We need a liquid cold plate with hose fittings for a server builder. Their new chip gives off 300 W under a 30 mm square lid, and air won't cool it any more. They want 1,500 a year. The case must stay below 65 °C with 0.45 l/min of coolant arriving at 35 °C, and the pump can spare us 0.2 bar. Coolant is water with 25% propylene glycol; the rest of the loop is copper and stainless. The relief valve opens at 3.5 bar and they proof test at three times that. It sits over a live board, so it must stay tight for seven years without service, and the outside mustn't tarnish.

The board lies flat. Four sprung M2.5 screws press the plate down with 250 N in total: two rows 53 mm apart, 28.5 mm between screws in a row, the rows shifted 6.5 mm against each other, all centred on the lid. The lid needs a face flat within 0.03 mm. The supply hose comes in level over one short end, above parts that stand 22 mm over the lid; the return goes straight up. Hoses are PTFE, 9.5 x 12.7 mm, held by the customer's knurled M15 x 1 nuts (13.9 mm bore, 20 mm outside, hand-tight, 4 Nm at most). Expect 150 N on a fitting's end when someone shoves or tugs a hose. Keep it within 80 x 55 x 50 mm, nuts included, and under 250 g. Technicians swap it on site with a 6 mm screwdriver from above.

Aim for 80 euros to make. We're a small heat-exchanger shop with two people on assembly, and I can find 5,000 euros for tooling, no more.

---

**What the brief loads**

The coolant carries 300 W away at 0.45 l/min. That is 7.6 g/s at 3.9 J/gK, so it warms by 10 K. From 35 °C to the 65 °C limit there are 30 K, which leaves 20 K for the coolant film, the metal and the grease.

Proof pressure is 10.5 bar, or 1.05 MPa. The other loads are 150 N on a hose end, 4 Nm on a nut and 250 N through the screws.

**Getting 300 W into the coolant**

Channels cut with a 1 mm end mill are the cheap choice. Sixteen of them, 2.5 mm deep and 24 mm long, wet about 2,300 mm². At some 3,000 W/m²K the film alone takes 300 / (3,000 × 0.0023) = 43 K, so they fail.

I use 79 fins, 0.2 mm thick with 0.2 mm gaps, 2.5 mm high and 24 mm long. The 78 gaps wet 78 × 5.2 × 24 = 9,700 mm². At about 9,000 W/m²K and 70% fin efficiency the film takes 5 K. Gaps and fins of half that width would save only about 3 K, which the case doesn't need, and would raise the pressure drop from 0.02 to some 0.07 bar.

The fins are skived from the base's own metal. A separate fin pack would need a joint at its root, and filler there would creep into the gaps.

The fins stop 7.5 mm short of the room's end walls. These two trenches spread and gather the flow over all the gaps. The price is that the 30 mm lid overhangs the fins by 3 mm at each end.

**Copper throughout, closed by brazing**

Aluminium would corrode in a loop with copper, so the plate is oxygen-free copper. A screwed cover with a rubber seal needs about 8 mm a side around the 39 mm room. That makes 55 mm, and the host's screws stand only 53 mm apart. Seven years without service also speaks against rubber.

So I braze everything with silver-copper filler in one vacuum furnace run. Brass fittings would lose zinc there. Stainless ones would want plating first so that the filler wets them. Copper comes out of the furnace soft, and I count on only 60 MPa at yield.

**Floor and roof at proof pressure**

The room is 39 x 31.8 mm. As a plate held at its edges, stress is 0.39 × 1.05 × 31.8² / t². A plain 2.5 mm base would see 66 MPa and yield. A 1 mm pedestal under it makes the floor 3.5 mm thick and brings this to 34 MPa, or 46 MPa on the 3 mm left under the cover's groove. The pedestal is also the contact face, and can be skimmed after brazing. The 3.35 mm roof sees 37 MPa.

The cover's rim stands in a groove 0.5 mm deep, with 0.05 mm a side for the filler. The ceiling lies 0.15 mm above the fin tips: wider than a good brazing gap, so filler is not invited in, yet narrower than a channel. I expect about a tenth of the flow to slip over the tips.

**A level hose over tall neighbours**

The supply nut is 20 mm across. It must clear 22 mm below and stay under 50 mm, so its axis lies between 32 and 40 mm above the lid. I put it at 35.5 mm.

A bent 12 mm tube with a radius of two diameters would reach 13.5 + 24 + 21.2 mm from the centre. With the 29 mm half-length of the base that is 88 mm, over the limit. A single block, 41 x 14 x 33 mm, carrying both ports weighs about 143 g when bored. With 140 g of base and cover it breaks the 250 g limit.

So the elbow is a 14 mm square block on a round stem, with two drilled bores that meet and a separate nipple brazed into its side. The return is a plain upright fitting, which also lets air out on filling.

**Spigots that stand on floors**

Each fitting has an 11.9 mm spigot in a 12 mm flat-floored socket. A through hole would let filler run down toward the fins; the floor holds it. The sockets are 2.5 mm deep in the cover, with 0.85 mm left below, and 5 mm deep in the block.

The worst pull is on the elbow's tip, 26 mm up and 28.2 mm out. Sideways, the spigot sees 150 × 26 / 139 = 28 MPa in bending and 150 × 28.2 / 279 = 15 MPa in torsion, together 38 MPa. A slanting pull in the elbow's own plane, square to the 38.4 mm line from spigot to tip, is worse: 150 × 38.4 / 139 = 41 MPa in bending. A 10 mm spigot would see about 86 MPa.

**One hose end, used twice**

The barbs are 10.4 mm across, 9% over the hose bore. The hose wall keeps its area, so the hose swells to √(10.4² + 12.7² − 9.5²) = 13.4 mm and the 13.9 mm nut still passes. An 11.1 mm barb would block it. The M15 x 1 thread is cut small enough to take the nickel.

**Cut from stock**

The tooling money doesn't cover forging dies, so every piece is cut from plate or bar. The base is milled and skived, and the cover milled. The fittings are turned, and the 80 euros settle that both hose ends are alike, so that one set of tools cuts them. The elbow is sawn from square bar, turned, drilled from two faces and milled for its socket. No parts are bought in; the nuts, hoses and screws are the customer's.

**Order of assembly**

1. Lay filler foil in the groove and seat the cover.
2. Stand the straight fitting and the elbow in their sockets, then push the nipple into the block, each on a foil washer. Stop-off protects the threads.
3. Braze, with a graphite jig aiming the elbow and holding the nipple home.
4. Skim the contact face, plug the ports and plate with 8 µm of nickel.
5. Flush, proof test, dry, leak test with helium and cap.

**Check against the brief**

- Case below 65 °C: to be tested. I expect about 56 °C: 35 + 10 coolant + 5 film + 3 copper + 3 grease.
- Drop of 0.2 bar: to be tested; worked out at 0.02 bar.
- Proof at 10.5 bar: to be tested; 46 MPa at worst by hand, against 60, leaving out the roof's sockets.
- 150 N on a hose end: not met without a hose clamp; strength to be tested. The elbow's spigot sees 41 MPa; the cover's roof around the sockets must be worked out before release, for this and for proof pressure, and thickened if it yields. A sideways pull also rocks the plate: 150 × 35.5 = 5,300 N mm, against 250 × 15 = 3,750 holding it on the lid. The buyer must be asked for a hose clamp on the host.
- 4 Nm on a nut: to be tested; 4,000 / 139 = 29 MPa at the elbow's spigot. A spanner's 10 Nm would give 72 MPa and bend it, so the nuts must stay hand-tight.
- 250 N mounting load: to be tested. Each screw's 62.5 N acts 4 mm from the cover's edge; over an 11 mm strip, 2 mm thick at the groove, that is 34 MPa.
- Size: met, 70.7 x 46 x 43 mm, and 45.5 mm high with the nut on, against 80 x 55 x 50.
- Clearance over the neighbours: met, 25.5 mm under the nut against 22.
- Mass: met, 200 g against 250.
- Flatness: to be inspected; the skim is set to 0.02 mm.
- Seven years tight: to be tested. There are four brazed joints and no rubber, but PTFE creeps, so the hoses' grip needs ageing tests too.
- Tarnish: to be tested; all outer faces are nickel plated.
- Screwdriver: to be tested, with the supply hose and nut off. The shank then passes the nipple's thread by only 0.5 mm, less any error in the elbow's aim; with the nut on, one screw is blocked. The jig's allowed error has to be set from this.
- 80 euros: not costed. Stock material, shared tools and one furnace run serve it. Piece cost, jigs within 5,000 euros and two people's hours for 1,500 a year are still to be reckoned.

Some thin places remain. The block has 1 mm of wall beside the nipple's socket, and the flange has 1.05 mm outside each screw hole, less at the broken edges. The first sees 150 × 26.2 / 312 = 13 MPa in bending. The second stays open: a tugged hose can slide the plate against a screw. That edge must be worked out for 150 N, and the flange lengthened if it's too weak.

design.py (build123d, millimetres) builds the pieces and their assembly, and ends with product, the parts list, where each made piece names the folder of its shop programs. Its other words: bodies: what moves as one, the first standing still; joins: how the copies of a body hold; order: each copy with the way it comes from, and how far; stands: false if it is held, hung or bolted down; mounted: what a wall, door or bench holds; part_of: the larger machine; yearly: how many are made in a year; spec: the ratings, loads, sizes and flows of such a product; tools: tool points with their payload.

FILE: design.py
from math import radians, sqrt, tan

from build123d import *

EDGE, FINE_EDGE = 0.3, 0.2  # broken edges
BRAZE_GAP = 0.05  # a side, in every brazed seat
BORE = 7.5  # coolant passage
PORT_X = 13.5
PORTS = [(-PORT_X, 0), (PORT_X, 0)]
SOCKET_D = 12  # each spigot stands on the flat floor of its socket, which holds the filler
SPIGOT_D = SOCKET_D - 2 * BRAZE_GAP
PORT_DEPTH, NIPPLE_DEPTH = 2.5, 5  # of the sockets in the cover and in the elbow's block

# Base
BASE_L, BASE_W, BASE_T, BASE_R = 58, 46, 2.5, 2
PEDESTAL_H = 1  # contact face, flat within 0.02, Ra 0.8; the floor over it bears 3 x the working pressure
MOUNT_D, MOUNT_SINK = 2.9, 3.3  # ISO 273 clearance for the host's sprung M2.5 screws
MOUNT_X, MOUNT_OUTER, MOUNT_INNER = 26.5, 17.5, 11
MOUNTS = [(-MOUNT_X, -MOUNT_OUTER), (-MOUNT_X, MOUNT_INNER),
          (MOUNT_X, MOUNT_OUTER), (MOUNT_X, -MOUNT_INNER)]  # alike after half a turn
FIN_T, FIN_PITCH, FIN_H, FIN_L, FIN_COUNT = 0.2, 0.4, 2.5, 24, 79
GROOVE_DEPTH = 0.5  # locates the cover's rim and holds the filler

# Cover
COVER_L, COVER_W, COVER_H, COVER_R = 45, 38, 6, 2
WALL, ROOM_R = 3, 3.5
TIP_GAP = 0.15  # over the fins: too wide to draw filler, narrower than a channel
# The room leaves one channel's width beside each outer fin
ROOM_L, ROOM_W, ROOM_H = COVER_L - 2 * WALL, (FIN_COUNT + 1) * FIN_PITCH - FIN_T, FIN_H + TIP_GAP
GROOVE_OUTER = (COVER_L + 2 * BRAZE_GAP, COVER_W + 2 * BRAZE_GAP, COVER_R + BRAZE_GAP)
GROOVE_INNER = (ROOM_L - 2 * BRAZE_GAP, ROOM_W - 2 * BRAZE_GAP, ROOM_R - BRAZE_GAP)
FLANGE = PEDESTAL_H + BASE_T
DECK = FLANGE + COVER_H

# Hose end of both fittings, measured from the foot of the thread relief
# The hose's knurled union nut has a bore of 13.9, and passes over the hose, which is 13.4 across on the barbs
THREAD_D, THREAD_PITCH = 15, 1  # ISO metric fine M15 x 1, the smallest size whose nut does so
RELIEF_D, RELIEF_L, SHOULDER = 12, 2.5, 9
BLEND_R = 0.5  # at the foot of the relief and of the barbs
THREAD_CHAMFER = 0.7
THREAD_ANGLE, THREAD_DEPTH, THREAD_ROOT, THREAD_TURNS = 60, 0.61, 0.2, 8  # class 6g, with room for the nickel
THREAD_FROM = RELIEF_L - THREAD_PITCH  # the groove runs out over the relief
BARB_D, NECK_D, TIP_D = 10.4, 9.6, 8.8  # for PTFE hose 3/8 x 1/2 inch (9.5 x 12.7)
REAR_BARB, REAR_LAND = 11, 1.5
FRONT_BARB, FRONT_LAND, TIP = 15, 2.5, 21
VALLEY_L = 0.8  # a flat for the grooving blade between the barbs

# Straight fitting
SEAT_D, SEAT_H = 14, 0.5  # under the collar
COLLAR_D, COLLAR_T = 17, 2
COLLAR_TOP = SEAT_H + COLLAR_T

# Elbow
BLOCK, STEM_D, STEM_L = 14, 12.5, 19
FOOT_D, FOOT_LAND, FOOT_R = 13.3, 0.2, 1.5  # the braze fillets of stem and nipple are turned on them
FOOT_TOP = FOOT_LAND + sqrt(FOOT_R ** 2 - (FOOT_R - (FOOT_D - STEM_D) / 2) ** 2)
CROSS_Z, ELBOW_H = STEM_L + BLOCK / 2, STEM_L + BLOCK
CROSS_D, CROSS_DEPTH, DRILL_ANGLE = 8, 10, 140


def drill_point(d):
    return d / 2 / tan(radians(DRILL_ANGLE / 2))


def spigot(length):
    """From the bore round the end of the spigot to its shoulder at height 0, as (radius, height)."""
    r = SPIGOT_D / 2
    return [(BORE / 2, -length), (r - FINE_EDGE, -length), (r, FINE_EDGE - length), (r, 0)]


def hose_end(foot):
    """Relief, nut thread, shoulder and two barbs, as (radius, height) upward from foot."""
    start_d = THREAD_D - 2 * THREAD_CHAMFER
    outline = [
        (RELIEF_D, 0), (RELIEF_D, RELIEF_L), (start_d, RELIEF_L),
        (THREAD_D, RELIEF_L + THREAD_CHAMFER), (THREAD_D, SHOULDER - THREAD_CHAMFER), (start_d, SHOULDER),
        (NECK_D, SHOULDER), (NECK_D, REAR_BARB),
        (BARB_D, REAR_BARB), (BARB_D, REAR_BARB + REAR_LAND), (NECK_D, FRONT_BARB - VALLEY_L), (NECK_D, FRONT_BARB),
        (BARB_D, FRONT_BARB), (BARB_D, FRONT_BARB + FRONT_LAND),
        (TIP_D, TIP - FINE_EDGE), (TIP_D - 2 * FINE_EDGE, TIP), (BORE, TIP),
    ]
    return [(d / 2, foot + z) for d, z in outline]


def thread_groove():
    """One right-hand turn of the nut thread's groove, from z = 0."""
    root, over = THREAD_D / 2 - THREAD_DEPTH, THREAD_D / 2 + 0.05
    half = THREAD_ROOT / 2 + (over - root) * tan(radians(THREAD_ANGLE / 2))
    with BuildPart() as groove:
        with BuildLine():
            Helix(THREAD_PITCH, THREAD_PITCH, root)
        with BuildSketch(Plane.XZ):
            Polygon((root, -THREAD_ROOT / 2), (over, -half), (over, half), (root, THREAD_ROOT / 2), align=None)
        sweep(is_frenet=True)
    return groove.part


def hose_fitting(depth, collar, foot):
    groove = thread_groove()
    with BuildPart() as fitting:
        with BuildSketch(Plane.XZ) as half:
            Polygon(*spigot(depth), *collar, *hose_end(foot), align=None)
            for corner in (RELIEF_D / 2, foot), (NECK_D / 2, foot + SHOULDER):
                fillet(half.vertices().sort_by_distance(corner)[0], BLEND_R)
        revolve(axis=Axis.Z)
        for turn in range(THREAD_TURNS):
            with Locations((0, 0, foot + THREAD_FROM + turn * THREAD_PITCH)):
                add(groove, mode=Mode.SUBTRACT)
    return fitting.part


def drilled(d, depth):
    """The room that a drill leaves, from z = 0 along +z."""
    with BuildPart() as hole:
        with BuildSketch(Plane.XZ):
            Polygon((0, 0), (d / 2, 0), (d / 2, depth), (0, depth + drill_point(d)), align=None)
        revolve(axis=Axis.Z)
    return hole.part


def socket(depth):
    """The room for a spigot, from its chamfered mouth at z = 0 along -z."""
    r = SOCKET_D / 2
    with BuildPart() as room:
        with BuildSketch(Plane.XZ):
            Polygon((0, 0), (0, -depth), (r, -depth), (r, -FINE_EDGE), (r + FINE_EDGE, 0), align=None)
        revolve(axis=Axis.Z)
    return room.part


def make_base():
    """z = 0 is the underside of the flange."""
    with BuildPart() as base:
        with BuildSketch():
            RectangleRounded(BASE_L, BASE_W, BASE_R)
        extrude(amount=BASE_T)
        chamfer(base.edges().filter_by(Plane.XY), FINE_EDGE)
        with BuildSketch():
            RectangleRounded(COVER_L, COVER_W, COVER_R)
        extrude(amount=-PEDESTAL_H)
        chamfer(base.edges().group_by(Axis.Z)[0], FINE_EDGE)
        with Locations(*MOUNTS), Locations((0, 0, BASE_T), Rotation(180, 0, 0)):
            CounterSinkHole(MOUNT_D / 2, MOUNT_SINK / 2, counter_sink_angle=90)
        with BuildSketch(Plane.XY.offset(BASE_T)):
            RectangleRounded(*GROOVE_OUTER)
            RectangleRounded(*GROOVE_INNER, mode=Mode.SUBTRACT)
        extrude(amount=-GROOVE_DEPTH, mode=Mode.SUBTRACT)
        with BuildSketch(Plane.XY.offset(BASE_T)):
            with GridLocations(0, FIN_PITCH, 1, FIN_COUNT):
                Rectangle(FIN_L, FIN_T)
        extrude(amount=FIN_H)
    return base.part


def make_cover():
    """z = 0 is the top of the base; the room beyond each end of the fins is a header."""
    port = socket(PORT_DEPTH)
    with BuildPart() as cover:
        with BuildSketch(Plane.XY.offset(-GROOVE_DEPTH)):
            RectangleRounded(COVER_L, COVER_W, COVER_R)
        extrude(amount=GROOVE_DEPTH + COVER_H)
        chamfer(cover.edges().group_by(Axis.Z)[-1], EDGE)
        with BuildSketch(Plane.XY.offset(-GROOVE_DEPTH)):
            RectangleRounded(ROOM_L, ROOM_W, ROOM_R)
        extrude(amount=GROOVE_DEPTH + ROOM_H, mode=Mode.SUBTRACT)
        with Locations(Plane.XY.offset(COVER_H)), Locations(*PORTS):
            Hole(BORE / 2)
            add(port, mode=Mode.SUBTRACT)
    return cover.part


def make_straight_fitting():
    collar = [(SEAT_D / 2, 0), (SEAT_D / 2, SEAT_H), (COLLAR_D / 2 - EDGE, SEAT_H), (COLLAR_D / 2, SEAT_H + EDGE),
              (COLLAR_D / 2, COLLAR_TOP - EDGE), (COLLAR_D / 2 - EDGE, COLLAR_TOP)]
    return hose_fitting(PORT_DEPTH, collar, COLLAR_TOP)


def make_elbow_nipple():
    return hose_fitting(NIPPLE_DEPTH, [(FOOT_D / 2, 0), (FOOT_D / 2, FOOT_LAND)], FOOT_LAND)


def make_elbow_body():
    """z = 0 is the top of the cover; the socket for the nipple looks toward -x."""
    riser = drilled(BORE, PORT_DEPTH + CROSS_Z)
    cross = drilled(CROSS_D, CROSS_DEPTH)
    port = socket(NIPPLE_DEPTH)
    with BuildPart() as elbow:
        with BuildSketch(Plane.XY.offset(STEM_L)):
            RectangleRounded(BLOCK, BLOCK, EDGE)
        extrude(amount=BLOCK)
        chamfer(elbow.edges().group_by(Axis.Z)[-1], FINE_EDGE)
        with BuildSketch(Plane.XZ):
            with BuildLine():
                Polyline((STEM_D / 2, FOOT_TOP), (STEM_D / 2, STEM_L), (0, STEM_L), (0, -PORT_DEPTH),
                         *spigot(PORT_DEPTH)[1:], (FOOT_D / 2, 0), (FOOT_D / 2, FOOT_LAND))
                RadiusArc((FOOT_D / 2, FOOT_LAND), (STEM_D / 2, FOOT_TOP), FOOT_R)
            make_face()
        revolve(axis=Axis.Z)
        with Locations((0, 0, -PORT_DEPTH)):
            add(riser, mode=Mode.SUBTRACT)
        with Locations(Plane((-BLOCK / 2, 0, CROSS_Z), z_dir=(1, 0, 0))):
            add(cross, mode=Mode.SUBTRACT)
        with Locations(Plane((-BLOCK / 2, 0, CROSS_Z), z_dir=(-1, 0, 0))):
            add(port, mode=Mode.SUBTRACT)
    return elbow.part


NIPPLE_X, NIPPLE_Z = -PORT_X - BLOCK / 2, DECK + CROSS_Z
INLET_X, OUTLET_Z = NIPPLE_X - FOOT_LAND - TIP, DECK + COLLAR_TOP + TIP

if __name__ == "__main__":
    assembly = Compound(children=[
        Location((0, 0, PEDESTAL_H)) * make_base(),  # Base-1
        Location((0, 0, FLANGE)) * make_cover(),  # Cover-1
        Location((PORT_X, 0, DECK)) * make_straight_fitting(),  # Straight fitting-1
        Location((-PORT_X, 0, DECK)) * make_elbow_body(),  # Elbow body-1
        Location((NIPPLE_X, 0, NIPPLE_Z), (0, -90, 0)) * make_elbow_nipple(),  # Elbow nipple-1
    ])

WORKING_BAR = 3.5
WATTS, LPM_PER_KW = 300, 1.5
HAND = 150  # newtons on a barb, as a hose is pushed on or tugged aside
NUT_TORQUE, NUT_ARM = 4000, 50  # N mm at most, as the knurled nuts are tightened by hand; tried as a force on that arm
# Oxygen-free copper C10200, plated as one after brazing; the bores and the fin room stay bare
PLATED = {"material": "copper", "finish": "nickel"}

product = {
    "name": "Liquid cold plate with hose fittings",
    "yearly": 1500,
    "part_of": "liquid-cooled server",
    "stands": False,  # loose, it lies on its base; in use the host's four sprung screws hold it on the chip
    "mounted": ["Base-1"],
    "pieces": {
        "Base": {"folder": "base", **PLATED},
        "Cover": {"folder": "cover", **PLATED},
        "Straight fitting": {"folder": "straight_fitting", **PLATED},
        "Elbow body": {"folder": "elbow_body", **PLATED},
        "Elbow nipple": {"folder": "elbow_nipple", **PLATED},
    },
    "bodies": {"plate": ["Base-1", "Cover-1", "Straight fitting-1", "Elbow body-1", "Elbow nipple-1"]},
    # One run in a vacuum furnace, with stop-off on the threads; a graphite jig aims the elbow and keeps its nipple home.
    # The silver-copper filler (foil under the rim and on the floor of each socket) is left undrawn
    "joins": [
        ["Cover-1", "Base-1", "braze"],
        ["Straight fitting-1", "Cover-1", "braze"],
        ["Elbow body-1", "Cover-1", "braze"],
        ["Elbow nipple-1", "Elbow body-1", "braze"],
    ],
    "order": [
        {"group": "brazement", "steps": [
            {"put": ["Base-1"]},
            {"put": ["Cover-1"], "from": [0, 0, 1], "travel": 10},
            {"put": ["Straight fitting-1"], "from": [0, 0, 1], "travel": 10},
            {"put": ["Elbow body-1"], "from": [0, 0, 1], "travel": 30},
            {"put": ["Elbow nipple-1"], "from": [-1, 0, 0], "travel": 15},
        ]},
        {"put": ["@brazement"]},
    ],
    "spec": {
        "size": [BASE_L / 2 - INLET_X, BASE_W, NIPPLE_Z + THREAD_D / 2],
        "grams": 200,
        "watts": WATTS,
        "mates": [["Straight fitting-1", "M15x1"], ["Elbow nipple-1", "M15x1"]],
        "swap": {"pull": [0, 0, 1], "grip": "Elbow body-1", "tools": True},  # drained, with hoses and screws off
        "loop": {"of": "PG25", "lpm": LPM_PER_KW * WATTS / 1000, "bar": WORKING_BAR, "inlet": 35, "drop_bar": 0.2},
        "flows": [{"of": "PG25", "bar": WORKING_BAR,
                   "in": [INLET_X + 1, 0, NIPPLE_Z], "out": [PORT_X, 0, OUTLET_Z - 1]}],
        "loads": [
            {"in": "Cover-1", "bar": WORKING_BAR},
            {"in": "Base-1", "bar": WORKING_BAR},
            {"on": "Elbow nipple-1", "newtons": HAND, "way": [1, 0, 0], "at": [INLET_X, 0, NIPPLE_Z]},
            {"on": "Elbow nipple-1", "newtons": HAND, "way": [0, 1, 0], "at": [INLET_X, 0, NIPPLE_Z]},
            {"on": "Straight fitting-1", "newtons": HAND, "way": [0, 0, -1], "at": [PORT_X, 0, OUTLET_Z]},
            {"on": "Elbow nipple-1", "newtons": NUT_TORQUE / NUT_ARM, "way": [0, 0, -1],
             "at": [NIPPLE_X - SHOULDER, NUT_ARM, NIPPLE_Z]},
            {"on": "Straight fitting-1", "newtons": NUT_TORQUE / NUT_ARM, "way": [1, 0, 0],
             "at": [PORT_X, NUT_ARM, DECK + COLLAR_TOP + SHOULDER]},
        ],
    },
}
